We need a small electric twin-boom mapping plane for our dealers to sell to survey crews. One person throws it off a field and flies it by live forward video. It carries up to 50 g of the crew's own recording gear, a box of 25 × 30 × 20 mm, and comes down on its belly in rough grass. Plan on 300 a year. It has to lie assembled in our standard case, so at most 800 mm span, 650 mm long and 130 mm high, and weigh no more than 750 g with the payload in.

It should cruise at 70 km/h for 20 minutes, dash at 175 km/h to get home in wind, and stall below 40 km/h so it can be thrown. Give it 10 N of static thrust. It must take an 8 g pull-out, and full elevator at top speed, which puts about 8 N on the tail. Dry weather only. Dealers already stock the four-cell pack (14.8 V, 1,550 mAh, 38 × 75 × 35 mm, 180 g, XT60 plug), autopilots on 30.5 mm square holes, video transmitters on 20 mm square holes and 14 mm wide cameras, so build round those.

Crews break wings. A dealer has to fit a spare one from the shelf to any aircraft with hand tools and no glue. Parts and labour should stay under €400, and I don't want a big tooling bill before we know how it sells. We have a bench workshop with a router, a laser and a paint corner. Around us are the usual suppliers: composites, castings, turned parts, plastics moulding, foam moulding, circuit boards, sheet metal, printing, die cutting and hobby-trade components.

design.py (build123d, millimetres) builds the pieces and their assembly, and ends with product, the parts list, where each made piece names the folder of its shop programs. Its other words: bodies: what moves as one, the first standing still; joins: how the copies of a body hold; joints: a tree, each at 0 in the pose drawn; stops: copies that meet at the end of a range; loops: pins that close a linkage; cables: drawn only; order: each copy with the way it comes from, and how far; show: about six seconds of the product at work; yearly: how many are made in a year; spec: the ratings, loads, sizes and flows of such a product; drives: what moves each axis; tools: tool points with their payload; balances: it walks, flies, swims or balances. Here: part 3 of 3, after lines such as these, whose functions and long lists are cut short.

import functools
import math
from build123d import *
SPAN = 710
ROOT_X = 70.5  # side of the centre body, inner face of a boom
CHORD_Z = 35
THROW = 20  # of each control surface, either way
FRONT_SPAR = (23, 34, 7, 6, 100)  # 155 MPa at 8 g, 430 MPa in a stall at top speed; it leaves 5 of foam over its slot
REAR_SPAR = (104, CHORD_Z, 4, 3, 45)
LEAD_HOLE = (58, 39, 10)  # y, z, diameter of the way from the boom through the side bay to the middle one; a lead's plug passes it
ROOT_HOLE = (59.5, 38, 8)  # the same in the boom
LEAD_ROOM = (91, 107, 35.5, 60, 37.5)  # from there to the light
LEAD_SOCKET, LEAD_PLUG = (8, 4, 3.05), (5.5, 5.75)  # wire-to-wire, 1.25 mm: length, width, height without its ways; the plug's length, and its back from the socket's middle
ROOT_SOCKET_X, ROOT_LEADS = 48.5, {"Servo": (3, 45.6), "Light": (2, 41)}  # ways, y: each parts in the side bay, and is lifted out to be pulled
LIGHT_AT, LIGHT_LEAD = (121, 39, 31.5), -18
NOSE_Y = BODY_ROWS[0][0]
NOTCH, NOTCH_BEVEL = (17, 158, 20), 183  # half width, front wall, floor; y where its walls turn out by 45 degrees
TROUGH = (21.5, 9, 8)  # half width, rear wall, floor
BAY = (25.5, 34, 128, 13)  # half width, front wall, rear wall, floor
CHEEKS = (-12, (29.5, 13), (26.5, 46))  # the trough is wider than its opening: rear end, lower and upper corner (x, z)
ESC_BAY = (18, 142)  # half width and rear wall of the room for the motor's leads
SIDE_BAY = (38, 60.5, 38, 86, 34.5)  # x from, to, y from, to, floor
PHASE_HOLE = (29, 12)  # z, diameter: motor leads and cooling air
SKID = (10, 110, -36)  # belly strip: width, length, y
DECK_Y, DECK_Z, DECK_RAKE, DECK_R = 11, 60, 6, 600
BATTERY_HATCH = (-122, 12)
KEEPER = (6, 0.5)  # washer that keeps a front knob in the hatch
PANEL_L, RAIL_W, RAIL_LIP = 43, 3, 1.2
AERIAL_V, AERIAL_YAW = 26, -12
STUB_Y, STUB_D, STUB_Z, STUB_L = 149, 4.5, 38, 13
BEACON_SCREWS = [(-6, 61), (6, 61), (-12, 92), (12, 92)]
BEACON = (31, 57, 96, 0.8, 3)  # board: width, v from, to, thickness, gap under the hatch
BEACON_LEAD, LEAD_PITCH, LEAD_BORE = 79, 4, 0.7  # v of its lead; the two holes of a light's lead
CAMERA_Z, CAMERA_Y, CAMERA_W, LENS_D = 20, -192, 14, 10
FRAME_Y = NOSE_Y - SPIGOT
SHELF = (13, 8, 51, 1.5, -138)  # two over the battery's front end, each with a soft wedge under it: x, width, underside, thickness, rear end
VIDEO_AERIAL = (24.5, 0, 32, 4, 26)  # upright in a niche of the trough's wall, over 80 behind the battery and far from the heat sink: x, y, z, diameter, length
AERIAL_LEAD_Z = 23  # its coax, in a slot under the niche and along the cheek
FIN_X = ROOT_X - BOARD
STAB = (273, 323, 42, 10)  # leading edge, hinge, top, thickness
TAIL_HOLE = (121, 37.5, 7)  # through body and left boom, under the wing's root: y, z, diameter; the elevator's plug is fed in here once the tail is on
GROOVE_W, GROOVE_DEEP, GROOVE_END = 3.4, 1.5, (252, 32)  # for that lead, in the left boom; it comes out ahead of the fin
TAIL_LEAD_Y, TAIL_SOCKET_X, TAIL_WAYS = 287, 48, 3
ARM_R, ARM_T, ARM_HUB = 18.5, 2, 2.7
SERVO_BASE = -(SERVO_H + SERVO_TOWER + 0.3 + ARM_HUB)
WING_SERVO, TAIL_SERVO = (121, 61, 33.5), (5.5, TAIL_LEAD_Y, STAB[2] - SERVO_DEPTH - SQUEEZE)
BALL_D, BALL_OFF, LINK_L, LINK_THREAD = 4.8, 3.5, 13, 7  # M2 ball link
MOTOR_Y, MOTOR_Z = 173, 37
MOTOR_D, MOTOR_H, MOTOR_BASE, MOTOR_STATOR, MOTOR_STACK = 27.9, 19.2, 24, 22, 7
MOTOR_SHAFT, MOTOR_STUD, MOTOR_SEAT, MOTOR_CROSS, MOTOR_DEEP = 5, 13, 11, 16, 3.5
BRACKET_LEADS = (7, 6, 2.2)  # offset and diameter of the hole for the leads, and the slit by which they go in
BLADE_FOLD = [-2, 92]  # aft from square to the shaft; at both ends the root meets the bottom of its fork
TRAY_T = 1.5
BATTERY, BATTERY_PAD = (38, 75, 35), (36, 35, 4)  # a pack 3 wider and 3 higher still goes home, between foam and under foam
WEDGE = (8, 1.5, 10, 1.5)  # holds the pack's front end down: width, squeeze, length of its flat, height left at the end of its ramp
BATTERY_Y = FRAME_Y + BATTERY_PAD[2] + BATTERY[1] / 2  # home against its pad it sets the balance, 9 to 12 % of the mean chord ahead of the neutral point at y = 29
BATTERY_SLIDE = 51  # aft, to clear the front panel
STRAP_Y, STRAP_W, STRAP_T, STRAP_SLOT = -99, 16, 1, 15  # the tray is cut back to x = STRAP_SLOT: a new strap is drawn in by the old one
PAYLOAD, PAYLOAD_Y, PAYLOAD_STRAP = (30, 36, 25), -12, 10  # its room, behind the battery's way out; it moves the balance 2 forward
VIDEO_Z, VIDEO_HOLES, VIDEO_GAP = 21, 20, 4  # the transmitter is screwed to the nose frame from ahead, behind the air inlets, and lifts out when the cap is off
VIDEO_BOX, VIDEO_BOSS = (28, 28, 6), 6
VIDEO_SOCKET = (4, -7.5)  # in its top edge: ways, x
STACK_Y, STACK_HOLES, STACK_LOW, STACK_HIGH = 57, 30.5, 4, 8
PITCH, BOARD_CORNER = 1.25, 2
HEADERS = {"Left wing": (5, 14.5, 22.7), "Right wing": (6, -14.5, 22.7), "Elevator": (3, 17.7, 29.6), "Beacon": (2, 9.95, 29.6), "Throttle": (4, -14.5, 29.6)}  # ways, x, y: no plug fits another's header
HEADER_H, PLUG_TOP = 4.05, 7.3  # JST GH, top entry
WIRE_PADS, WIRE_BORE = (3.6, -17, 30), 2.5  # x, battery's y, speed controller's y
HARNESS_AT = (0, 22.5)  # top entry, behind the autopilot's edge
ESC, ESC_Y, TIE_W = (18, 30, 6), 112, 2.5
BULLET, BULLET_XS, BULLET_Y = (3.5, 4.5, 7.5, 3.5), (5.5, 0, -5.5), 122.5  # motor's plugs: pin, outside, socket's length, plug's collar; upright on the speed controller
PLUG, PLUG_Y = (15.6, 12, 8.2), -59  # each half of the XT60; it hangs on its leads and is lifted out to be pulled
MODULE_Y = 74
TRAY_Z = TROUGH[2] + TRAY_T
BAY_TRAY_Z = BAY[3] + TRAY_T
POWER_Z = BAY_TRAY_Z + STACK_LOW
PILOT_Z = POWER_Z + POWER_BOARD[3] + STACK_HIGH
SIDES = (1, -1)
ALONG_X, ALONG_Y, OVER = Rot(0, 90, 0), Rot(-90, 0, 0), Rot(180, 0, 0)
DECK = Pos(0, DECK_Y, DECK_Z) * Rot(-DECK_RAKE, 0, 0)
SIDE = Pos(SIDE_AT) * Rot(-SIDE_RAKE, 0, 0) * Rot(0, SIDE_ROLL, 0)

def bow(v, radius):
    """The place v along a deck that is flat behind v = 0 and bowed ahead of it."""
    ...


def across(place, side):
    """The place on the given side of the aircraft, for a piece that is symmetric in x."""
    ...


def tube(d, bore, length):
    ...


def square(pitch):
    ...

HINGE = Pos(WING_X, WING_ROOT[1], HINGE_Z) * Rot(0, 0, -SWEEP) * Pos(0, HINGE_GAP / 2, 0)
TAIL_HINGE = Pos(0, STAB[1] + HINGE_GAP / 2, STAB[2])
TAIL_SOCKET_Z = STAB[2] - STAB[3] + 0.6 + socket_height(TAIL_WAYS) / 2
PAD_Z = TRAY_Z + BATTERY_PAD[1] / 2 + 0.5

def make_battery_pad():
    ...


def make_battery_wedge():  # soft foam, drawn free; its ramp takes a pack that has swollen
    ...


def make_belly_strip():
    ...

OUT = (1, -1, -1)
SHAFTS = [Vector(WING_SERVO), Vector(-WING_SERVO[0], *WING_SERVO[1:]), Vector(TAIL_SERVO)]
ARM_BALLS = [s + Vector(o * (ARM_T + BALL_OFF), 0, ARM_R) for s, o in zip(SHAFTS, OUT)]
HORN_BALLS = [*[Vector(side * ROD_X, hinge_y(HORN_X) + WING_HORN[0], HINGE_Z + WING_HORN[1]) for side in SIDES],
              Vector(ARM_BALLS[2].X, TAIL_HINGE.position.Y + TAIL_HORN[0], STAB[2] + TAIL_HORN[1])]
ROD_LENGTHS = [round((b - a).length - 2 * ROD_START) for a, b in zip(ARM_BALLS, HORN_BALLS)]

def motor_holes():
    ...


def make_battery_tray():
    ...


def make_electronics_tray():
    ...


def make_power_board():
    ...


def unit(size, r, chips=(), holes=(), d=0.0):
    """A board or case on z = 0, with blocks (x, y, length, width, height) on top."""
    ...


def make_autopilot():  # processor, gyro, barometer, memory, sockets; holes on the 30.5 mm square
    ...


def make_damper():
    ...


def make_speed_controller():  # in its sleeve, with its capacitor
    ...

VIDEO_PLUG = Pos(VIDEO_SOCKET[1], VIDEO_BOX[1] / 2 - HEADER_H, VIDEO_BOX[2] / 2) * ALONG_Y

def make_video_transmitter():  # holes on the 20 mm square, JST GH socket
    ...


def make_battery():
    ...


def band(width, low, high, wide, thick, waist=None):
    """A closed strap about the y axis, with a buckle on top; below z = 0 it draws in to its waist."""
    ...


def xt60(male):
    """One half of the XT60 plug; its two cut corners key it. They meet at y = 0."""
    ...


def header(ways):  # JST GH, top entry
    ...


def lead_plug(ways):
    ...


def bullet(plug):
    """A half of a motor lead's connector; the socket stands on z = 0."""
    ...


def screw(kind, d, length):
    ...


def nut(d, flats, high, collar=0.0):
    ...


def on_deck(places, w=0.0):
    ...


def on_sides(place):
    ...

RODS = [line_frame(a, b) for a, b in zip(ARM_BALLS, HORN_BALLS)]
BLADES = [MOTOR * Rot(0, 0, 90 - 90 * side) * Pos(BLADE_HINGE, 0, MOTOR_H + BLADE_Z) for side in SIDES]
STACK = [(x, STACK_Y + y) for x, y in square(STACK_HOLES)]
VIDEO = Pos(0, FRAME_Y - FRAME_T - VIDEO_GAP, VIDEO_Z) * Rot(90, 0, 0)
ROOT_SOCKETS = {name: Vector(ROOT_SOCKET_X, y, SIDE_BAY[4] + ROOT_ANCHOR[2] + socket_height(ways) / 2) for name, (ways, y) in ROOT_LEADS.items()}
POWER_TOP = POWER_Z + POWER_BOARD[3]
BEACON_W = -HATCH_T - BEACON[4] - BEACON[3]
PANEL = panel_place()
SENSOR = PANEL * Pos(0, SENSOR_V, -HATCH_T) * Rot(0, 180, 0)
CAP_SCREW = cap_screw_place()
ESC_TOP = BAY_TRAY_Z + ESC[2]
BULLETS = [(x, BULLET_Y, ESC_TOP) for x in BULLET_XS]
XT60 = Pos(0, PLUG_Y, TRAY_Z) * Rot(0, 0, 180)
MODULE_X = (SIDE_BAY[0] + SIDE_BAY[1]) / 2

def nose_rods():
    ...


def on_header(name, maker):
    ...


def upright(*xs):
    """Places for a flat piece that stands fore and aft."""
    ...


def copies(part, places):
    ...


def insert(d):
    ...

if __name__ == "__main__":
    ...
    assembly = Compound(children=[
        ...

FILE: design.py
        *copies(screw("pan", 2, 8), on_deck(BEACON_SCREWS)),  # Beacon screw
        *copies(tube(4, 2.2, 3), on_deck(BEACON_SCREWS, BEACON_W + BEACON[3])),  # Small spacer
        *copies(nut(2, 4, 1.6), on_deck(BEACON_SCREWS, BEACON_W - 1.6)),  # Small nut
        Pos(0, SKID[2], 0) * make_belly_strip(),  # Belly strip-1
        *nose_rods(),  # Nose stiffener
        Pos(0, 0, TROUGH[2]) * make_battery_tray(),  # Battery tray-1
        Pos(0, BATTERY_Y, TRAY_Z) * make_battery(),  # Battery-1
        Pos(0, FRAME_Y + BATTERY_PAD[2], PAD_Z) * Rot(90, 0, 0) * make_battery_pad(),  # Battery pad-1
        *copies(make_battery_wedge(), [Pos(0, FRAME_Y + BATTERY_PAD[2], SHELF[2]) * place for place in upright(*[side * SHELF[0] - WEDGE[0] / 2 for side in SIDES])]),  # Battery wedge
        Pos(0, STRAP_Y, TRAY_Z) * band(BATTERY[0], -TRAY_T, BATTERY[2], STRAP_W, STRAP_T, STRAP_SLOT),  # Battery strap-1
        Pos(0, PAYLOAD_Y, TRAY_Z) * band(PAYLOAD[0], -TRAY_T, PAYLOAD[2], PAYLOAD_STRAP, STRAP_T),  # Payload strap-1
        XT60 * xt60(False),  # Battery plug-1
        XT60 * xt60(True),  # Power socket-1
        VIDEO * make_video_transmitter(),  # Video transmitter-1
        VIDEO * VIDEO_PLUG * lead_plug(VIDEO_SOCKET[0]),  # Video plug-1
        *copies(insert(2), [VIDEO * Pos(*p, 0) for p in square(VIDEO_HOLES)]),  # Video insert
        *copies(screw("pan", 2, 10), [VIDEO * Pos(*p, VIDEO_BOX[2]) for p in square(VIDEO_HOLES)]),  # Video screw
        Pos(0, 0, BAY[3]) * make_electronics_tray(),  # Electronics tray-1
        *copies(screw("pan", 3, 25), [Pos(x, y, BAY[3]) * OVER for x, y in STACK]),  # Stack screw
        *copies(tube(6, 3.2, STACK_LOW), [(x, y, BAY_TRAY_Z) for x, y in STACK]),  # Low spacer
        Pos(0, STACK_Y, POWER_Z) * make_power_board(),  # Power board-1
        *copies(tube(6, 3.2, STACK_HIGH), [(x, y, POWER_TOP) for x, y in STACK]),  # High spacer
        *copies(make_damper(), [(x, y, PILOT_Z) for x, y in STACK]),  # Damper
        Pos(0, STACK_Y, PILOT_Z + 1.5) * make_autopilot(),  # Autopilot-1
        *copies(nut(3, 5.5, 2.4), [(x, y, PILOT_Z + 4.6) for x, y in STACK]),  # Stack nut
        on_header("Left wing", header),  # Left wing header-1
        on_header("Right wing", header),  # Right wing header-1
        on_header("Elevator", header),  # Elevator header-1
        on_header("Beacon", header),  # Beacon header-1
        on_header("Throttle", header),  # Throttle header-1
        on_header("Left wing", lead_plug),  # Left wing plug-1
        on_header("Right wing", lead_plug),  # Right wing plug-1
        on_header("Elevator", lead_plug),  # Elevator plug-1
        on_header("Beacon", lead_plug),  # Beacon plug-1
        on_header("Throttle", lead_plug),  # Throttle plug-1
        Pos(0, ESC_Y, BAY_TRAY_Z) * make_speed_controller(),  # Speed controller-1
        *copies(bullet(False), BULLETS),  # Phase socket
        *copies(bullet(True), BULLETS),  # Phase plug
        Pos(0, ESC_Y, BAY_TRAY_Z) * band(ESC[0], -TRAY_T, ESC[2], TIE_W, 1),  # Cable tie-1
        Pos(MODULE_X, MODULE_Y, SIDE_BAY[4]) * unit((13, 19, 1.2), 1, [(0, 1, 7, 7, 1.5), (0, -7, 7, 4, 3), (4.5, 7.5, 2.6, 2.6, 2.4), (-4.5, 7.5, 2.6, 2.6, 2.4)]),  # Control receiver-1
        Pos(-MODULE_X, MODULE_Y, SIDE_BAY[4]) * unit((18, 18, 4), 1, [(0, 0, 15, 15, 4)]),  # Satellite receiver-1
    ])


# ======== Product

def made(material, finish):
    return {"material": material, "finish": finish}


def bought(name, material, finish, grams, *threads):
    return {"bought": name, "material": material, "finish": finish, "grams": grams, **({"threads": list(threads)} if threads else {})}


def standard(name, finish=None):
    return {"bought": name, **({"finish": finish} if finish else {})}


def thread(male, d, pitch, start, end):
    return {"male": male, "d": d, "pitch": pitch, "from": list(start), "to": list(end)}


def numbers(name, *which):
    return [f"{name}-{k}" for k in which]


def put(names, way=None, travel=30, **more):
    step = {"put": [names] if isinstance(names, str) else names, **more}
    return {**step, "from": list(way), "travel": travel} if way is not None else step


def group(name, *steps):
    return {"group": name, "steps": list(steps)}


def normal(place, sign=1):
    return tuple(Plane(place).z_dir * sign)


RED, WHITE, BLACK, CREAM = "#c4141a plastic", "white plastic", "black plastic", "#e6dfcc paint"
OVER_RED = RED.replace("plastic", "clear")  # the film shows the foam's colour
TOP, BELOW, AFT, AHEAD = (0, 0, 1), (0, 0, -1), (0, 1, 0), (0, -1, 0)
SERVO = "digital micro servo 12 g, metal gears, two ball bearings, 0.2 N m and 0.11 s per 60 deg at 6 V, 0.8 A, with aluminium arm"
OUTRUNNER = "brushless outrunner motor 2207, 2450 KV, shaft 5"
FOLDING = "folding pusher propeller 4.75 x 4.75 inch, two blades pinned in a yoke, bore 5"
LINK = "ball link M2, ball 4.8"
CARBON = ("carbon fibre", "black plastic")
LEAD_WAYS = {"Tail": TAIL_WAYS, **{name: ways for name, (ways, _) in ROOT_LEADS.items()}}
ROD_THREADS = lambda length: [thread(True, 2, 0.4, (0, 0, 0), (0, 0, LINK_THREAD + 1)), thread(True, 2, 0.4, (0, 0, length - LINK_THREAD - 1), (0, 0, length))]

pieces = {
    **{name: made("foam", RED) for name in ("Centre body", "Left wing", "Right wing")},
    **{name: made("cedar", CREAM) for name in ("Left elevon", "Right elevon")},
    **{name: made("foam", WHITE) for name in ("Tip plate", "Left boom", "Right boom", "Fin", "Stabiliser", "Elevator")},  # rigid PP foam board
    **{name: made("foam", "dark grey plastic") for name in ("Battery pad", "Battery wedge")},
    **{name: made("ASA", WHITE) for name in ("Front panel", "Battery hatch", "Hatch tongue", "Hatch rib", "Rear hatch", "Side hatch", "Belly strip")},
    **{name: made("PA12", BLACK) for name in ("Nose cap", "Nose frame", "Pitot fairing", "Front bar", "Rear bar", "Side pad", "Wing anchor", "Root anchor", "Left cradle", "Right cradle",
                                              "Wing servo plate", "Tail servo plate", "Left horn", "Right horn", "Tail horn", "Rod collar")},
    "Tail cradle": made("PA12", WHITE),
    **{name: made("PA12", "light grey plastic") for name in ("Left rail", "Right rail")},
    **{name: made("plywood", "plywood") for name in ("Motor tray", "Battery tray", "Electronics tray", "Front doubler", "Rear doubler")},
    **{name: made("FR4", "green plastic") for name in ("Power board", "Beacon board", "Wing light")},
    "Motor bracket": made("aluminium 5052-H32", "black anodised"),
    **{name: made("stainless steel 304", "stainless steel") for name in ("Pitot tube", "Static tube")},
    "Wing pushrod": {**made("stainless steel 304", "stainless steel"), "threads": ROD_THREADS(ROD_LENGTHS[0])},
    "Tail pushrod": {**made("stainless steel 304", "stainless steel"), "threads": ROD_THREADS(ROD_LENGTHS[2])},
    "Front joiner": bought("roll-wrapped carbon tube 7 x 6 x 351, woven outer ply", *CARBON, 5.55),
    "Rear joiner": bought("pultruded carbon tube 4 x 3 x 241", *CARBON, 2.05),
    "Front sleeve": bought("carbon tube 8 x 7.1 x 100", *CARBON, 1.65),
    "Rear sleeve": bought("carbon tube 5 x 4.1 x 45", *CARBON, 0.45),
    "Rod sleeve": bought("carbon tube 4 x 2.1 x 54", *CARBON, 0.8),
    "Front stiffener": bought("glass fibre rod 1.2, long", "glass fibre", "#e0a8a0 plastic", 0.6),
    "Rear stiffener": bought("carbon rod 1.2, long", "carbon fibre", "grey plastic", 0.4),
    "Lower stiffener": bought("carbon rod 1.2, short", *CARBON, 0.4),
    "Nose stiffener": bought("carbon rod 1.5 x 140", *CARBON, 0.38),
    "Boom strip": bought("carbon strip 3 x 0.5 x 245, painted", "carbon fibre", "white paint", 0.57),
    **{f"{name} hinge tape": {**bought("hinge tape 12 wide, 0.05 thick, cut from the roll", "PET", "clear", grams), "flexible": True} for name, grams in (("Left", 0.23), ("Right", 0.23), ("Tail", 0.1))},
    **{f"{name} wing film": {**bought("laminating film, PET with hot-melt adhesive, clear, 0.04 thick, cut from the roll", "PET", OVER_RED, 3.35), "flexible": True} for name in ("Left", "Right")},
    "Lead tape": {**bought("adhesive tape 12 wide, white, cut from the roll", "PET", WHITE, 0.05), "flexible": True},
    "Pitot hose": bought("silicone hose 3 x 1.8, 13 long", "silicone", "white rubber", 0.07),
    "Static hose": bought("silicone hose 3 x 1.8, 30 long", "silicone", "white rubber", 0.16),
    **{f"{name} socket": bought(f"wire-to-wire socket, {ways} ways, 1.25 mm, keyed, 1 A", "PA6", WHITE, round(0.05 * ways, 2)) for name, ways in LEAD_WAYS.items()},
    **{f"{name} plug": bought(f"wire-to-wire plug, {ways} ways, 1.25 mm, keyed, 1 A", "PA6", WHITE, round(0.017 * ways, 2)) for name, ways in LEAD_WAYS.items()},
    "Servo case": bought(SERVO, "pa6, glass-filled", BLACK, 11.3),
    "Servo output": bought(SERVO, "brass", "brass", 0.7, thread(False, 2, 0.4, (0.5, 0, 0), (-3.5, 0, 0))),
    "Servo arm": bought(SERVO, "aluminium 6061-T6", "black anodised", 0.7, thread(False, 2, 0.4, (ARM_T, 0, ARM_R), (0, 0, ARM_R))),
    "Link ball": bought(LINK, "brass", "nickel", 0.35),
    "Link eye": bought(LINK, "PA6", BLACK, 0.15, thread(False, 2, 0.4, (LINK_L, 0, 0), (LINK_L - LINK_THREAD, 0, 0))),
    "Motor base": bought(OUTRUNNER, "aluminium 7075", "black anodised", 4.6, *[thread(False, 3, 0.5, (u, v, 0), (u, v, MOTOR_DEEP)) for u, v in motor_holes()]),
    "Motor windings": bought(OUTRUNNER, "copper on silicon steel", "copper", 13.9),
    "Motor bell": bought(OUTRUNNER, "aluminium and steel", "black anodised", 14.5, thread(True, 5, 0.8, (0, 0, MOTOR_H), (0, 0, MOTOR_H + MOTOR_STUD))),
    **{name: bought(FOLDING, "PA6-GF30", "#b9bcbc plastic", grams) for name, grams in (("Propeller", 1.42), ("Propeller blade", 0.9))},
    "Blade pin": bought(FOLDING, "stainless steel 304", "stainless steel", 0.28),
    "Battery": bought("lithium polymer pack 4S 14.8 V 1550 mAh 75C", "lithium polymer", "#2a3f7a plastic", 180),  # its balance lead, for the charger, is left off
    "Battery plug": bought("XT60 plug, female, 60 A", "PA6", "yellow plastic", 3.5),
    "Power socket": bought("XT60 plug, male, 60 A", "PA6", "yellow plastic", 3.5),
    "Battery strap": {**bought("hook-and-loop strap 16 x 200, rubber-lined", "fabric", "black fabric", 3), "flexible": True},
    "Payload strap": {**bought("hook-and-loop strap 10 x 150", "fabric", "black fabric", 0.9), "flexible": True},
    "Cable tie": {**bought("cable tie 2.5 x 100, nylon, 80 N", "PA6", BLACK, 0.3), "flexible": True},
    "Speed controller": bought("brushless speed controller 40 A, 3 to 6 cells, with capacitor, motor brake, low-voltage and heat cut-off", "FR4", "#23262b plastic", 12),
    "Autopilot": bought("autopilot board 5 V 1 W, STM32F405 with gyro, accelerometer and barometer, holes 30.5", "FR4", "#1c4f8c plastic", 8),
    "Control receiver": bought("control receiver 2.4 GHz with two aerial sockets, 5 V 0.5 W", "FR4", "green plastic", 2),
    "Satellite receiver": bought("satellite positioning module 18 x 18 with patch aerial, 5 V 0.2 W", "FR4", "#b89a6a plastic", 6),
    "Airspeed sensor": bought("air data sensor board, differential pressure and barometer on its static port, 5 V 0.02 W", "FR4", "dark grey plastic", 2),
    "Video transmitter": bought("digital video transmitter 5.8 GHz, 9 V 5 W, 1.5 W until armed, cuts back at 80 C, with heat sink, holes 20", "aluminium 6061-T6", "grey anodised", 15),
    "Camera": bought("video camera 14 mm, MIPI, 3.3 V 0.5 W", "ABS", BLACK, 4, *[thread(False, 2, 0.4, (side * CAMERA_W / 2, 0, 0), (side * (CAMERA_W / 2 - 3), 0, 0)) for side in SIDES]),
    "Video aerial": bought("dipole aerial 5.8 GHz", "ABS", BLACK, 1.5),
    "Control aerial": bought("T aerial 2.4 GHz on a post", "ABS", BLACK, 1.5),
    "Stub aerial": bought("stub aerial 2.4 GHz", "ABS", BLACK, 0.7),
    **{f"{name} header": bought(f"JST GH header, {ways} ways, top entry, keyed, latching, 1 A", "PA6", WHITE, round(0.04 * (ways + 1), 2)) for name, (ways, _, _) in HEADERS.items()},
    **{f"{name} plug": bought(f"JST GH plug, {ways} ways, keyed, latching, 1 A", "PA6", WHITE, round(0.025 * (ways + 1), 2)) for name, (ways, _, _) in HEADERS.items()},
    "Video plug": bought(f"JST GH plug, {VIDEO_SOCKET[0]} ways, keyed, latching, 1 A", "PA6", WHITE, 0.12),
    "Phase socket": bought("bullet connector 3.5 mm, socket, gold-plated, sleeved, 60 A", "brass", "gold", 0.5),
    "Phase plug": bought("bullet connector 3.5 mm, plug, gold-plated, sleeved, 60 A", "brass", "gold", 0.45),
    "Knob keeper": bought("retaining washer for M3, nylon", "PA6", WHITE, 0.01, thread(False, 3, 0.5, (0, 0, 0), (0, 0, KEEPER[1]))),
    "Lead bush": bought("split flanged cable bush for a 6 mm hole, bore 4.8, nylon", "PA6", BLACK, 0.04),
    "Damper": bought("silicone damping grommet M3", "silicone", "blue rubber", 0.1),
    "Small spacer": bought("round spacer M2 x 3, bore 2.2, outside 4, nylon", "PA6", WHITE, 0.03),
    "Low spacer": bought("round spacer M3 x 4, bore 3.2, outside 6, nylon", "PA6", WHITE, 0.09),
    "High spacer": bought("round spacer M3 x 8, bore 3.2, outside 6, nylon", "PA6", WHITE, 0.18),
    "Front knob": bought("knurled thumb screw M3 x 6, head 7 x 3.5, nylon", "PA6", BLACK, 0.2, thread(True, 3, 0.5, (0, 0, 0), (0, 0, -6))),
    "Rear knob": bought("knurled thumb screw M3 x 6, head 7 x 7, nylon", "PA6", BLACK, 0.35, thread(True, 3, 0.5, (0, 0, 0), (0, 0, -6))),
    "Wing screw": bought("truss head screw M3 x 6, head 6.9, nylon", "PA6", WHITE, 0.1, thread(True, 3, 0.5, (0, 0, 0), (0, 0, -6))),
    "Video screw": bought("pan head screw M2 x 10, nylon", "PA6", WHITE, 0.05, thread(True, 2, 0.4, (0, 0, 0), (0, 0, -10))),
    "Stack screw": bought("pan head screw M3 x 25, nylon", "PA6", WHITE, 0.25, thread(True, 3, 0.5, (0, 0, 0), (0, 0, -25))),
    "Small nut": bought("hexagon nut M2, nylon", "PA6", WHITE, 0.02, thread(False, 2, 0.4, (0, 0, 0), (0, 0, 1.6))),
    "Stack nut": bought("hexagon nut M3, nylon", "PA6", WHITE, 0.05, thread(False, 3, 0.5, (0, 0, 0), (0, 0, 2.4))),
    # Arm, ball, horn, camera and motor screws and the rod nuts go in with thread locker.
    "Arm screw": standard("ISO7045 M2x4"), "Camera screw": standard("ISO7045 M2x4"), "Beacon screw": standard("ISO7045 M2x8"),
    "Ear screw": standard("TAPPING 2.2x6.5"), "Plate screw": standard("TAPPING 2.2x6.5", "blackened steel"),
    "Ball screw": standard("ISO4762 M2x8"), "Horn screw": standard("ISO4762 M2x10", "blackened steel"),
    "Hatch screw": standard("ISO7380 M2.5x5", "stainless steel"), "Cap screw": standard("ISO7380 M2.5x6", "blackened steel"),
    "Motor screw": standard("ISO7380 M3x5", "blackened steel"), "Bracket bolt": standard("ISO7380 M3x10", "blackened steel"),
    "Horn nut": standard("ISO4032 M2", "blackened steel"), "Rod nut": standard("ISO4032 M2"),
    "Bracket nut": standard("ISO10511 M3"), "Propeller nut": standard("ISO7040 M5", "blackened steel"),
    "Washer": standard("ISO7089 M3"), "Large insert": standard("INSERT M3x4"), "Small insert": standard("INSERT M2.5x4"), "Video insert": standard("INSERT M2x4"),
    "Magnet": standard("MAGNET 4x2"),
}
for name, piece in pieces.items():
    if "bought" not in piece:
        piece["folder"] = name.lower().replace(" ", "_")

# ---- The three control surfaces: name, surface, what its tape holds it to, horn, tape, cradle, plate, rod, hinge, the servo's travel
SURFACES = [
    ("left", "left elevon", "Left elevon-1", "Left wing film-1", "Left horn-1", "Left hinge tape-1", "Left cradle-1", "Wing servo plate-1", "Wing pushrod-1", HINGE, [-19.6, 21.9]),
    ("right", "right elevon", "Right elevon-1", "Right wing film-1", "Right horn-1", "Right hinge tape-1", "Right cradle-1", "Wing servo plate-2", "Wing pushrod-2", across(HINGE, -1), [-19.6, 21.9]),
    ("tail", "elevator", "Elevator-1", "Stabiliser-1", "Tail horn-1", "Tail hinge tape-1", "Tail cradle-1", "Tail servo plate-1", "Tail pushrod-1", TAIL_HINGE, [-14.4, 16.1]),
]
bodies = {"frame": ["Centre body-1"], "propeller": ["Motor bell-1", "Propeller-1", *numbers("Blade pin", 1, 2), "Propeller nut-1"]}
joints = [{"name": "propeller", "type": "hinge", "on": "frame", "moves": "propeller", "at": [0, MOTOR_Y, MOTOR_Z], "axis": [0, 1, 0]}]
drives = [{"joint": "propeller", "by": ["Motor base-1", "Motor bell-1"], "rated": 0.1, "peak": 0.15, "speed": 180000}]
loops, joins, stops, surface_steps = [], [], [], []
for n, place in enumerate(BLADES, 1):  # spinning throws a blade out; the airstream, or the ground, folds it aft
    name, blade_copy = f"blade {n}", f"Propeller blade-{n}"
    bodies[name] = [blade_copy]
    joints.append({"name": name, "type": "hinge", "on": "propeller", "moves": name, "at": place.position, "axis": -Plane(place).y_dir, "range": BLADE_FOLD, "holds_by": "load"})
    stops += [{"joint": name, "at": end, "between": [blade_copy, "Propeller-1"]} for end in BLADE_FOLD]
for i, (side, axis, surface, carrier, horn_copy, tape_copy, cradle_copy, plate, rod, hinge, travel) in enumerate(SURFACES):
    n, out, along = i + 1, (OUT[i], 0, 0), Plane(RODS[i]).x_dir
    extras = [f"Rod sleeve-{n}", f"Rod collar-{n}"] if i < 2 else []
    bodies[f"{side} arm"] = [f"{name}-{n}" for name in ("Servo output", "Servo arm", "Arm screw", "Link ball", "Ball screw")]
    locks = [] if extras else numbers("Rod nut", 1, 2)
    bodies[f"{side} rod"] = [rod, *numbers("Link eye", n, n + 3), *extras, *locks]
    bodies[axis] = [surface, horn_copy, f"Link ball-{n + 3}", f"Horn screw-{n}", f"Horn nut-{n}"]
    joints += [
        {"name": f"{side} servo", "type": "hinge", "on": "frame", "moves": f"{side} arm", "at": SHAFTS[i], "axis": [1, 0, 0], "range": travel},
        {"name": f"{side} link", "type": "ball", "on": f"{side} arm", "moves": f"{side} rod", "at": ARM_BALLS[i], "axis": [1, 0, 0], "range": {"tilt": [-8, 8], "lean": [-8, 8], "turn": [-30, 30]}},  # a ball link leans further and turns all round; the linkage needs no more
        {"name": axis, "type": "hinge", "on": "frame", "moves": axis, "at": hinge.position, "axis": Plane(hinge).x_dir, "range": [-THROW, THROW], "flexes": tape_copy},
    ]
    loops.append({"between": [f"{side} rod", axis], "type": "ball", "at": HORN_BALLS[i], "axis": [1, 0, 0]})
    drives.append({"joint": f"{side} servo", "by": [f"Servo case-{n}", f"Servo output-{n}"], "rated": 0.07, "peak": 0.2, "speed": 545})
    joins += [[a, b, "glue"] for a, b in ((tape_copy, carrier), (tape_copy, surface), (horn_copy, surface), *[(extra, rod) for extra in extras])]  # the horn is glued to a sanded patch; the tape is self-adhesive
    surface_steps.append([
        group(f"{side} servo", put(cradle_copy), put([f"{name}-{n}" for name in ("Servo case", "Servo output", "Servo arm")], out, 40),
              put(numbers("Ear screw", 2 * n - 1, 2 * n), out, 25), put(f"Arm screw-{n}", out, 10)),
        put(f"@{side} servo", BELOW, 40), put(plate, TOP, 20), put(numbers("Plate screw", *range(4 * n - 3, 4 * n + 1)), TOP, 15),
        put(tape_copy, TOP, 20), put(surface, AFT, 40), put(horn_copy, TOP, 15),
        group(f"{side} rod", put(rod), *[put(lock, way, 15) for lock, way in zip(locks, (-along, along))], put([f"Link eye-{n}", f"Link ball-{n}"], -along, 15), *[put(extra, along, 90) for extra in extras],
              put([f"Link eye-{n + 3}", f"Link ball-{n + 3}"], along, 15)),
        put(f"@{side} rod", out, 20), put([f"Ball screw-{n}", f"Horn screw-{n}"], out, 15), put(f"Horn nut-{n}", (-OUT[i], 0, 0), 10),
    ])

wing_steps, boom_steps = [], []
for i, wing in enumerate(("Left wing-1", "Right wing-1")):
    n, out = i + 1, (SIDES[i], 0, 0)
    above, below = [f"Front stiffener-{n}", f"Rear stiffener-{n}"], [f"{name}-{n}" for name in ("Lower stiffener", "Front sleeve", "Rear sleeve", "Wing anchor", "Wing light")]
    film = wing.replace("wing", "wing film")
    joins += [[copy, wing, "glue"] for copy in (*above, *below, film, f"Tip plate-{n}")]  # the light is on double-sided tape and the film is ironed on
    joins += [[f"Root anchor-{n}", "Centre body-1", "glue"], *[[f"{name} socket-{n}", f"Root anchor-{n}", "rests"] for name in ROOT_LEADS]]
    boom_copy, inlays = wing.replace("wing", "boom"), [*numbers("Boom strip", 2 * n - 1, 2 * n), f"Front doubler-{n}", f"Rear doubler-{n}"]
    joins += [[copy, boom_copy, "glue"] for copy in (*inlays, f"Fin-{n}", "Stabiliser-1")]
    joins += [[f"Fin-{n}", "Stabiliser-1", "glue"], [wing.replace("wing", "rail"), "Centre body-1", "glue"], [f"Hatch rib-{n}", "Battery hatch-1", "glue"],
              [f"Magnet-{n}", f"Side hatch-{n}", "glue"], [f"Magnet-{n + 2}", "Centre body-1", "glue"], [f"Magnet-{n}", f"Magnet-{n + 2}", "magnet"]]
    joins += [[f"Large insert-{n}", "Front bar-1", "press"], [f"Large insert-{n + 2}", "Rear bar-1", "press"], [f"Large insert-{n + 4}", f"Root anchor-{n}", "press"],
              [f"Small insert-{n}", "Front bar-1", "press"], [f"Small insert-{n + 2}", f"Side pad-{n}", "press"]]  # knurled inserts, melted in with a hot tip
    boom_steps += [put(f"Fin-{n}", out, 20), group(f"boom {n}", put(boom_copy), put(inlays, (-SIDES[i], 0, 0), 10)), put(f"@boom {n}", out, 20)]
    wing_steps += [
        group(f"wing {n}", put(wing), put(above, TOP, 10), put(below, BELOW, 20), put(film, in_place="wound"), *surface_steps[i], put(f"Tip plate-{n}", out, 20)),
        put(f"@wing {n}", out, FRONT_SPAR[4] + 20), put(f"Wing screw-{n}", BELOW, 15),
    ]
    for name in ROOT_LEADS:  # the wing's two plugs are fed through the boom as it slides home, joined in the hands, and laid in
        wing_steps += [group(f"{name.lower()} lead {n}", put(f"{name} socket-{n}"), put(f"{name} plug-{n}", out, 10)), put(f"@{name.lower()} lead {n}", TOP, 20)]
FOUR, PHASES = range(1, 5), range(1, 4)
ALL_HEADERS, ALL_PLUGS = [[f"{name} {half}-1" for name in HEADERS] for half in ("header", "plug")]
joins += [[copy, "Centre body-1", "glue"] for copy in ("Front bar-1", "Rear bar-1", "Side pad-1", "Side pad-2", "Nose stiffener-1", "Nose stiffener-2", "Nose frame-1", "Motor tray-1",
                                                      "Battery tray-1", "Electronics tray-1", "Belly strip-1", "Stub aerial-1", "Static tube-1")]
joins += [[a, b, "glue"] for a, b in (("Pitot fairing-1", "Front panel-1"), ("Pitot tube-1", "Pitot fairing-1"), ("Hatch tongue-1", "Battery hatch-1"), ("Control aerial-1", "Rear hatch-1"),
                                      ("Video aerial-1", "Centre body-1"), ("Lead bush-1", "Motor bracket-1"))]
joins += [[copy, "Nose frame-1", "glue"] for copy in ("Battery pad-1", *numbers("Battery wedge", 1, 2))]
joins += [[f"Stack screw-{k}", "Electronics tray-1", "glue"] for k in FOUR]  # their heads, so that they stand as studs
joins += [[a, b, "glue"] for a, b in (("Control receiver-1", "Centre body-1"), ("Satellite receiver-1", "Centre body-1"), ("Airspeed sensor-1", "Front panel-1"),
                                      ("Speed controller-1", "Electronics tray-1"), ("Tail socket-1", "Stabiliser-1"), ("Lead tape-1", "Left boom-1"))]  # adhesive tape that peels off
joins += [[copy, "Nose frame-1", "press"] for copy in ("Small insert-5", *numbers("Video insert", *FOUR))]  # melted in
joins += [[f"{name} hose-1", end, "press"] for name in ("Pitot", "Static") for end in (f"{name} tube-1", "Airspeed sensor-1")]  # stretched over them
joins += [["Battery strap-1", "Battery-1", "tie"], ["Battery strap-1", "Battery tray-1", "tie"], ["Payload strap-1", "Battery tray-1", "tie"],
          ["Cable tie-1", "Speed controller-1", "tie"]]  # closed by hooks and by a ratchet
joins += [[copy, "Power board-1", "solder"] for copy in ALL_HEADERS] + [[f"Phase socket-{k}", "Speed controller-1", "solder"] for k in PHASES]
joins += [["Power socket-1", "Battery tray-1", "rests"]]
joins += [[a, b, "press"] for a, b in (("Battery plug-1", "Power socket-1"), ("Tail plug-1", "Tail socket-1"), ("Video plug-1", "Video transmitter-1"), *zip(ALL_PLUGS, ALL_HEADERS),
                                       *[(f"{name} plug-{n}", f"{name} socket-{n}") for name in ROOT_LEADS for n in (1, 2)],
                                       *zip(numbers("Phase plug", *PHASES), numbers("Phase socket", *PHASES)))]  # held by their contact springs, and pulled by hand

DECK_UP, PANEL_UP, PANEL_AFT = normal(DECK), normal(PANEL), Plane(PANEL).y_dir
SIDE_UP = [normal(place) for place in on_sides(SIDE)]
ELEVATOR_PLUG, OVER_JOINER = on_header("Elevator", lead_plug).bounding_box().center(), REAR_SPAR[1] + 6
order = [
    put("Centre body-1"), put(["Nose stiffener-1", "Nose stiffener-2"], path=[[0, -170, 0]]), put(["Motor tray-1", "Belly strip-1"], BELOW, 30),
    *[step for n in (1, 2) for step in (group(f"root anchor {n}", put(f"Root anchor-{n}"), put(f"Large insert-{n + 4}", BELOW, 10)), put(f"@root anchor {n}", TOP, 25))],
    put(["Control receiver-1", "Satellite receiver-1", "Stub aerial-1", "Video aerial-1", "Magnet-3", "Magnet-4"], TOP, 35),
    # All soldering is done on the bench: the power board comes with the XT60's lead and the speed controller on it.
    group("electronics", put("Electronics tray-1"), put(numbers("Stack screw", *FOUR), BELOW), put(numbers("Low spacer", *FOUR), TOP),
          group("power board", put("Power board-1"), put(ALL_HEADERS, TOP, 10)), put("@power board", TOP), put(numbers("High spacer", *FOUR), TOP),
          group("autopilot", put("Autopilot-1"), put(numbers("Damper", *FOUR), TOP, 10)), put("@autopilot", TOP), put(numbers("Stack nut", *FOUR), TOP, 15),
          group("speed controller", put("Speed controller-1"), put(numbers("Phase socket", *PHASES), TOP, 10)), put("@speed controller", TOP), put("Cable tie-1", in_place="tied")),
    put("@electronics", TOP, 70),
    group("battery tray", put("Battery tray-1"), put("Battery strap-1", in_place="tied"), put("Payload strap-1", in_place="tied")),
    put("@battery tray", TOP, 70),
    put(["Front bar-1", "Rear bar-1"], TOP, 20), put(numbers("Side pad", 1, 2), TOP, 20),
    put([*numbers("Large insert", *FOUR), *numbers("Small insert", 1, 2)], DECK_UP, 10), *[put(f"Small insert-{i + 3}", SIDE_UP[i], 10) for i in (0, 1)],
    group("nose frame", put("Nose frame-1"), put("Small insert-5", normal(CAP_SCREW), 10), put(numbers("Video insert", *FOUR), AHEAD, 10),
          put("Battery pad-1", AFT, 15), put(numbers("Battery wedge", 1, 2), BELOW, 10)),
    put("@nose frame", AHEAD, 35),
    # Transmitter and camera go onto the glued frame, and come off it, from outside; their leads lie open in the cheeks.
    put("Video transmitter-1", TOP, 50), put(numbers("Video screw", *FOUR), AHEAD, 20), put("Video plug-1", TOP, 10),
    put("Camera-1", AHEAD), *[put(f"Camera screw-{i + 1}", (SIDES[i], 0, 0), 10) for i in (0, 1)],
    put(["Left rail-1", "Right rail-1"], PANEL_UP, 15),
    group("front panel", put("Front panel-1"), put("Pitot tube-1", PANEL_UP, 15), put("Pitot fairing-1", PANEL_UP, 15),
          put("Pitot hose-1", -PANEL_AFT, 25), put("Airspeed sensor-1", -PANEL_AFT, 20), put("Static hose-1", PANEL_AFT, 20)),
    put("@front panel", path=[list(PANEL_AFT * (PANEL_L + 1)), [0, 0, 20]]), put("Static tube-1", (-1, 0, 0), 20),
    put("Nose cap-1", AHEAD, 60), put("Cap screw-1", normal(CAP_SCREW), 15),
    group("motor", put("Motor bracket-1"), put(["Motor base-1", "Motor windings-1", "Motor bell-1"], AFT), put("Lead bush-1", AHEAD, 10), put(numbers("Motor screw", *FOUR), AHEAD, 15)),
    put("@motor", TOP, 40), put(numbers("Bracket bolt", 1, 2), TOP, 40), put(numbers("Washer", 3, 4), BELOW, 15), put(numbers("Bracket nut", 1, 2), BELOW, 15),
    group("tail", put("Stabiliser-1"), *surface_steps[2], put("Tail socket-1", BELOW, 15), put("Tail plug-1", path=[[-5, 0, 0], [0, 0, -15]]),
          *boom_steps, put("Lead tape-1", (-1, 0, 0), 10)),
    # While the tail slides on, its lead is held taut in the groove and hangs outboard through the boom; then it is fed back through boom and body.
    put("@tail", AFT, 230), put(["Front joiner-1", "Rear joiner-1"], (1, 0, 0), 270),

    put("Elevator plug-1", path=[[0, 0, OVER_JOINER - ELEVATOR_PLUG.Z], [0, TAIL_HOLE[0] - ELEVATOR_PLUG.Y, 0], [0, 0, TAIL_HOLE[1] - OVER_JOINER], [ROOT_X, 0, 0]]),
    put([*[plug for plug in ALL_PLUGS if plug != "Elevator plug-1"], *numbers("Phase plug", *PHASES)], TOP, 40),
    *wing_steps,
    group("rear hatch", put("Rear hatch-1"), put(["Control aerial-1", *numbers("Beacon screw", *FOUR)], DECK_UP, 15), put(numbers("Small spacer", *FOUR), normal(DECK, -1), 15),
          put("Beacon board-1", normal(DECK, -1), 15), put(numbers("Small nut", *FOUR), normal(DECK, -1), 10)),
    put("@rear hatch", DECK_UP, 30), put([*numbers("Rear knob", 1, 2), *numbers("Hatch screw", 1, 2)], DECK_UP, 15),
    *[step for i in (0, 1) for step in (group(f"side hatch {i + 1}", put(f"Side hatch-{i + 1}"), put(f"Magnet-{i + 1}", BELOW, 10)),
                                        put(f"@side hatch {i + 1}", TOP, 20), put(f"Hatch screw-{i + 3}", SIDE_UP[i], 15))],
    put(["Propeller-1", *numbers("Propeller blade", 1, 2), *numbers("Blade pin", 1, 2)], AFT, 25), put("Propeller nut-1", AFT, 20),
    put("Battery-1", path=[[0, BATTERY_SLIDE, 0], [0, 0, 60]]),
    group("power plug", put("Power socket-1"), put("Battery plug-1", AFT, 10)), put("@power plug", TOP, 60),  # joined in the hands, then laid in
    put(numbers("Knob keeper", 1, 2), DECK_UP, 10),
    group("battery hatch", put("Battery hatch-1"), put(["Hatch tongue-1", *numbers("Hatch rib", 1, 2)], BELOW, 10)),
    put("@battery hatch", turn={"at": list((DECK * bow(BATTERY_HATCH[0], DECK_R)).position), "axis": [1, 0, 0], "angle": 2.5}, path=[[0, 7, 0.8], [0, 0, 20]]),
    put(numbers("Washer", 1, 2), DECK_UP, 10), put(numbers("Front knob", 1, 2), DECK_UP, 15),
]


# ======== Cables

def run(d, colours, *corners, flat=AFT, pitches=(None, None)):
    """Cores side by side through rounded corners. flat: the way their row lies at the start; pitches: from terminal to terminal at either end."""
    points, radius, step = [Vector(p) for p in corners], max(4, 3.4 * d), d + 0.05
    ways = [(b - a).normalized() for a, b in zip(points, points[1:])]
    row = (Vector(flat) - ways[0] * ways[0].dot(Vector(flat))).normalized() if len(colours) > 1 else Vector()
    through = [(points[0], ways[0], row)]
    for p, a, b in zip(points[1:], ways, ways[1:]):
        lead, turned = radius * math.tan(math.radians(a.get_angle(b)) / 2), row - (a + b) * row.dot(b) / (1 + a.dot(b))
        through += [(p - a * lead, a, row), (p + b * lead, b, turned)]
        row = turned
    through.append((points[-1], ways[-1], row))
    fans = [Vector(pitch) - through[end][2] * step if pitch else Vector() for end, pitch in zip((0, -1), pitches)]
    shifts = [row * step + fans[0] * (i < 3) + fans[1] * (i >= len(through) - 3) for i, (_, _, row) in enumerate(through)]
    return [{"d": d, "finish": f"{colour} rubber", "through": [["frame", list(p + shift * (k - (len(colours) - 1) / 2)), list(way)] for (p, way, _), shift in zip(through, shifts)]}
            for k, colour in enumerate(colours)]


def on_side(side, *corners):
    return [(side * x, y, z) for x, y, z in corners]


def from_plug(name, z, off=0.0):
    """Up out of a plug on the power board, off its middle."""
    _, x, y = HEADERS[name]
    return [(x + off, STACK_Y + y, POWER_TOP + PLUG_TOP), (x + off, STACK_Y + y, z)]


def to_root(wing, side, name):
    """Beside the autopilot, through the lead hole and forward in the side bay to a socket; the lead from the inboard pins passes over the other."""
    (first, lane, hole, bay, *_), (x, y, z), (ways, _, plug_y) = ROOT_LANES[name], ROOT_SOCKETS[name], HEADERS[wing]
    off = (first + (ROOT_LEADS[name][0] - ways) / 2) * PITCH
    high = LANE_Z + (2 if side * off > 0 else 5.5)
    return [*from_plug(wing, high, off), *on_side(side, (lane, STACK_Y + plug_y, high), (lane, hole, LANE_Z + 2.5), (bay, hole, LANE_Z + 2.5), (bay, y, z), (x - LEAD_SOCKET[0] / 2, y, z))]


def from_root(name, low):
    """From a plug aft in the side bay, and out through the lead hole and the boom."""
    (*_, bay, hole), (x, y, z) = ROOT_LANES[name], ROOT_SOCKETS[name]
    return [(x + LEAD_PLUG[1], y, z), (bay, y, z), (bay, hole, LANE_Z + 2), (ROOT_X, hole, low)]


def to_nose(side):
    """From one of the autopilot's front sockets, down under the joiner, beside the payload and along the floor of a cheek."""
    x, beside, z = 7, TROUGH[0] - 3, CHEEKS[1][1] + 3.5
    return on_side(side, (x, STACK_Y - 18, SOCKET_Z), (x, BAY[1], SOCKET_Z), (beside, BAY[1], SOCKET_Z), (beside, BAY[1], z), (beside, CHEEKS[0] - 1, z),
                   (CHEEK_LANE, CHEEKS[0] - 15, z), (CHEEK_LANE, SHELF[4] + 10, z))


def to_receiver(side):
    """Through the lead hole, where a dab of glue takes any pull, to one of the control receiver's two aerial sockets."""
    x, y, z = MODULE_X + side * 4.5, LANE_Y - side * 2.6, LANE_Z - 1.1
    return [(10 if side > 0 else 6, y, z), (x, y, z), (x, MODULE_Y, z), (x, MODULE_Y + 6.2, SIDE_BAY[4] + 2.8)]


def phase(start, dx, dz):
    """From its plug on the speed controller, through the rear wall and the bracket."""
    x, z, top = BRACKET_LEADS[0] + dx, MOTOR_Z - BRACKET_LEADS[0] + dz, ESC_TOP + sum(BULLET[2:])
    lane = lambda y: (1 + 1.6 * dx, y, PHASE_HOLE[0] - 1 + dz)
    return [(start, BULLET_Y, top), (start, BULLET_Y, top + 6.5), (start * 0.8, BULLET_Y + 9.5, top + 6.5), lane(ESC_BAY[1] - 2), lane(NOTCH[1] - 1), (x, MOTOR_Y - 6, z), (x, MOTOR_Y + MOTOR_DEEP - 0.5, z)]


POWER_D, PHASE_D, LEAD_D, SIGNAL_D, COAX_D, CAMERA_D = 3.4, 1.8, 0.9, 0.7, 1.1, 0.3  # 14, 20, 26 and 30 AWG, micro coax, the camera's micro coax
SERVO_CORES, LIGHT_CORES, SERIAL_CORES = ("orange", "red", "brown"), ("red", "black"), ("red", "black", "yellow", "white")
ACROSS = (1, 0, 0)
SOCKET_Z, PLUG_Z, BEND_R = PILOT_Z + 4.8, TRAY_Z + PLUG[2] / 2, 3.5 * POWER_D
GROOVE_X, LIGHT_X, CHEEK_LANE = ROOT_X + GROOVE_DEEP / 2, LIGHT_AT[0] + LIGHT_LEAD, 23
MODULE_FRONT, LANE_Y, LANE_Z = MODULE_Y - 9, *LEAD_HOLE[:2]
VIDEO_Y, VIDEO_TOP = VIDEO.position.Y, VIDEO_Z + VIDEO_BOX[1] / 2
# First pin on the header; x in the middle bay, y in the lead hole, x in the side bay; and beyond the connector, x in the side bay and y in the boom
ROOT_LANES = {"Servo": (0, 25.6, 58, 40.4, 58.3, 60.5), "Light": (3, 24.6, 56.6, 39.3, 59.4, 58.5)}

# Rails
#   14.8 V, 42 A peak: battery, XT60 on a flying lead (the only hard cut-off), power board; 14 AWG pairs. There it parts:
#     40 A peak: 60 A fuse, shunt, speed controller
#     2 A peak: 5 A fuse, the three converters; so receiver, autopilot and servos live on when the motor's fuse opens
#     As is usual in such aircraft, the pack has no circuit of its own: the fuses take a short, the speed controller cuts the motor at 3.3 V a cell,
#     the autopilot watches voltage and current (it adds the converters' steady draw), and the pack is taken out to be charged and balanced.
#   9 V, 0.6 A: converter on the power board, for the video transmitter and its camera
#   6 V, 2.6 A peak: converter on the power board, for the three servos; the lights take 0.16 A from it, each through 22 ohms, which hold a short to 0.27 A
#   5 V, 0.4 A: converter on the power board, for the autopilot, both receivers and the air data sensor
# Drivers and inputs
#   motor: speed controller by three 20 AWG phases with bullet plugs, sensorless; throttle header. The autopilot arms it, and stops and brakes it on the pilot's switch
#   wing servos (own driver and potentiometer) and wing lights: left and right wing header; three cores and two to a connector each in the side bay.
#     The plugs pass the boom and the wing's slot, so a servo comes out downward with its whole lead
#   tail servo: elevator header, three cores through the body's side, in the left boom's open groove and round the fin, with a plug at the servo
#   beacon: beacon header, two cores. They and the T aerial's coax lie in loops, so that the rear hatch can be laid on a wing
#   5 V, 9 V, servo and throttle pulses, current and voltage: ten-core harness between power board and autopilot
#   control receiver and satellite receiver: the autopilot's side sockets; video transmitter and air data sensor: its front sockets, by the right and the left cheek; four cores each
#   camera: 20-way MIPI micro coax to the video transmitter; three aerials: coax, the video aerial's by the left cheek. Plugs pass the nose frame's side windows
#   The other small plugs at the ends of harness, four-core leads and coax are left off
runs = [run(PHASE_D, [colour], *phase(start, *lane)) for colour, start, lane in zip(("red", "yellow", "black"), BULLET_XS, ((1, -0.7), (0.1, 1.2), (-1, -0.6)))]
for k, (side, wing) in enumerate(zip(SIDES, ("Left wing", "Right wing"))):
    x, colour, rear = -side * WIRE_PADS[0], LIGHT_CORES[k:k + 1], BATTERY_Y + BATTERY[1] / 2
    inlet, outlet, turn = STACK_Y + WIRE_PADS[1], STACK_Y + WIRE_PADS[2], PLUG_Y - PLUG[1] - BEND_R
    servo_y, light_y, light_z, pins = ROOT_LANES["Servo"][-1], ROOT_LANES["Light"][-1], LEAD_ROOM[4] - 1.5, (0, 0, -side * PITCH)
    runs += [
        run(POWER_D, colour, *[(x, y, PLUG_Z + dz) for y, dz in ((rear, 26), (PLUG_Y + PLUG[1] + BEND_R, 26), (PLUG_Y + PLUG[1] + BEND_R, 0), (PLUG_Y + PLUG[1], 0))]),
        run(POWER_D, colour, (x, PLUG_Y - PLUG[1], PLUG_Z), (x, turn, PLUG_Z), *on_side(-side, (23, turn, 31), (19, PAYLOAD_Y - 10, 20), (19, PAYLOAD_Y + 17, 20)),
            (x, inlet - 9, POWER_TOP + 7), (x, inlet, POWER_TOP)),
        run(POWER_D, colour, (x, outlet, POWER_TOP), (x, outlet + 5, ESC_TOP + 5.3), (x, outlet + 16.3, ESC_TOP + 5.3), (x, outlet + 20.8, ESC_TOP)),
        *[run(LEAD_D, cores, *to_root(wing, side, name), flat=ACROSS, pitches=((PITCH, 0, 0), pins)) for name, cores in zip(ROOT_LEADS, (SERVO_CORES, LIGHT_CORES))],
        run(LEAD_D, SERVO_CORES, *on_side(side, *from_root("Servo", ROOT_HOLE[1] - 0.5), (WING_SERVO[0] + SERVO_BASE, servo_y, light_z)), flat=pins, pitches=(pins, None)),
        run(LEAD_D, LIGHT_CORES, *on_side(side, *from_root("Light", light_z), *[(LEAD_ROOM[0] + 1.3, y, light_z) for y in (light_y, light_y - 9)], (LIGHT_X, LIGHT_AT[1], light_z), (LIGHT_X, *LIGHT_AT[1:])),
            flat=pins, pitches=(pins, (side * LEAD_PITCH, 0, 0))),
        run(SIGNAL_D, SERIAL_CORES, *on_side(side, (18, LANE_Y, SOCKET_Z), (25, LANE_Y, SIDE_BAY[4] + 1.2), (MODULE_X - 1, LANE_Y, SIDE_BAY[4] + 2.2), (MODULE_X - 1, MODULE_FRONT, SIDE_BAY[4] + 2.2))),
    ]
runs += [
    run(LEAD_D, SERVO_CORES, *from_plug("Elevator", 40), (20, TAIL_HOLE[0] - 1.5, 39), (GROOVE_X, TAIL_HOLE[0] - 1.5, TAIL_HOLE[1]), (GROOVE_X, GROOVE_END[0] - 7, GROOVE_END[1] + 0.3),
        (FIN_X - 0.8, GROOVE_END[0] + 3, 31), (FIN_X - 0.8, TAIL_LEAD_Y, 29.5), (TAIL_SOCKET_X + 9, TAIL_LEAD_Y, TAIL_SOCKET_Z), (TAIL_SOCKET_X + LEAD_SOCKET[0] / 2, TAIL_LEAD_Y, TAIL_SOCKET_Z), pitches=((PITCH, 0, 0), None)),
    run(LEAD_D, SERVO_CORES, (TAIL_SOCKET_X - LEAD_PLUG[1], TAIL_LEAD_Y, TAIL_SOCKET_Z), (TAIL_SERVO[0] - SERVO_BASE, TAIL_LEAD_Y, TAIL_SERVO[2] + 3.5), flat=TOP),
    run(LEAD_D, LIGHT_CORES, *from_plug("Beacon", 37), (-21, STACK_Y + 37, 38), (-21, BAY[2] - 4, 40), (-11, BAY[2] - 4, 40), (-11, STACK_Y + 41, 40.5),
        *[(DECK * Pos(0, BEACON_LEAD, BEACON_W - w)).position for w in (6, 0)], flat=ACROSS, pitches=((PITCH, 0, 0), (-LEAD_PITCH, 0, 0))),
    run(LEAD_D, ("white", "black"), *from_plug("Throttle", 32.5), (1.5 - ESC[0] / 2, ESC_Y - 13, 32.5), (1.5 - ESC[0] / 2, ESC_Y - 13, ESC_TOP), flat=ACROSS),
    run(SIGNAL_D, ["white", "white", "red", "black", "red", "black", *["white"] * 4], *[(0, STACK_Y + y, z) for y, z in
        ((18.5, SOCKET_Z), (HARNESS_AT[1] + 3, SOCKET_Z), (HARNESS_AT[1], POWER_TOP + 4.3))], flat=ACROSS),
    run(SIGNAL_D, SERIAL_CORES, *to_nose(-1), (-CHEEK_LANE, NOSE_Y, VIDEO_TOP + 4), (-CHEEK_LANE, VIDEO_Y - 3, VIDEO_TOP + 4), (VIDEO_SOCKET[1], VIDEO_Y - 3, VIDEO_TOP + 10),
        (VIDEO * VIDEO_PLUG * Pos(0, 0, PLUG_TOP)).position, flat=ACROSS),
    run(SIGNAL_D, SERIAL_CORES, *to_nose(1), (TROUGH[0], SHELF[4] + 10, SHELF[2] + 2), *[(SENSOR * Pos(-5, v, 3.1)).position for v in (16, 3.5)], flat=ACROSS),
    run(CAMERA_D, ["black"] * 20, *[(0, y, z) for y, z in ((CAMERA_Y + 6, CAMERA_Z), (VIDEO_Y - 11, CAMERA_Z), (VIDEO_Y - 11, VIDEO_TOP + 4.5), (VIDEO_Y - 2.5, VIDEO_TOP + 4.5), (VIDEO_Y - 2.5, VIDEO_TOP))], flat=ACROSS),
    run(COAX_D, ["black"], VIDEO_AERIAL[:3], *[(x, y, AERIAL_LEAD_Z) for x, y in (VIDEO_AERIAL[:2], (VIDEO_AERIAL[0], CHEEKS[0] - 10), (26, STRAP_Y), (CHEEK_LANE, VIDEO_Y - 3))],
        (CHEEK_LANE, VIDEO_Y - 3, VIDEO_TOP + 6), (8, VIDEO_Y - 3, VIDEO_TOP + 6), (8, VIDEO_Y - 3, VIDEO_TOP)),
    run(COAX_D, ["black"], *[(DECK * Pos(0, AERIAL_V, w)).position for w in (-4, -11)], (-21, STACK_Y - 17, 46), (-21, STACK_Y + 9, 45), (-10, STACK_Y + 9, 44), (-10, STACK_Y - 12, 43),
        (0, STACK_Y - 12, 42), (0, STACK_Y + 9, 43), (10, STACK_Y + 9, 43), *to_receiver(1)),
    run(COAX_D, ["black"], (0, STUB_Y, STUB_Z), *[(0, y, PHASE_HOLE[0] + 4) for y in (STUB_Y, ESC_BAY[1] - 1)], (10, BAY[2] + 5, 37), (10, ESC_Y, 41), (6, STACK_Y + 20, 40), *to_receiver(-1)),
]
cables = [core for cores in runs for core in cores]
product = {
    "name": "Nano Drak twin-boom drone",
    "yearly": 300,
    "pieces": pieces,
    "bodies": bodies,
    "joins": joins,
    "joints": joints,
    "stops": stops,
    "loops": loops,
    "drives": drives,
    "cables": cables,
    "order": order,
    "balances": True,  # it flies; on the ground it lies on its belly
    "tools": [{"on": "Battery tray-1", "at": [0, PAYLOAD_Y, TRAY_Z], "payload_kg": 0.05}],
    "show": [
        {"light": True, "move": {"left servo": 20, "right servo": 20, "tail servo": 16, "propeller": 720}, "seconds": 1.2},
        {"move": {"left servo": 20, "right servo": -19, "tail servo": 0, "propeller": 2160}, "seconds": 1.2, "steady": True},
        {"move": {"left servo": -19, "right servo": 20, "tail servo": 8, "propeller": 3600}, "seconds": 1.2, "steady": True},
        {"move": {"left servo": -15, "right servo": -15, "tail servo": -14, "propeller": 5040}, "seconds": 1.2, "steady": True},
        {"move": {"left servo": 0, "right servo": 0, "tail servo": 0, "propeller": 5850, "blade 1": BLADE_FOLD[1], "blade 2": BLADE_FOLD[1]}, "seconds": 1.2},  # braked and folded for landing
    ],
    "spec": {
        "size": [SPAN, 550, 110],
        "grams": 600,
        "volts": 14.8,
        "loads": [  # a pull-out at 8 g, full elevator at 175 km/h, static thrust
            *[{"on": wing, "newtons": 20, "way": TOP, "at": [side * 195, 40, CHORD_Z]} for wing, side in (("Left wing-1", 1), ("Right wing-1", -1))],
            {"on": "Stabiliser-1", "newtons": 8, "way": BELOW, "at": [0, STAB[1] - 10, STAB[2]]},
            {"on": "Propeller-1", "newtons": 10, "way": AHEAD, "at": [0, MOTOR_Y + MOTOR_H, MOTOR_Z]},
        ],
    },
}
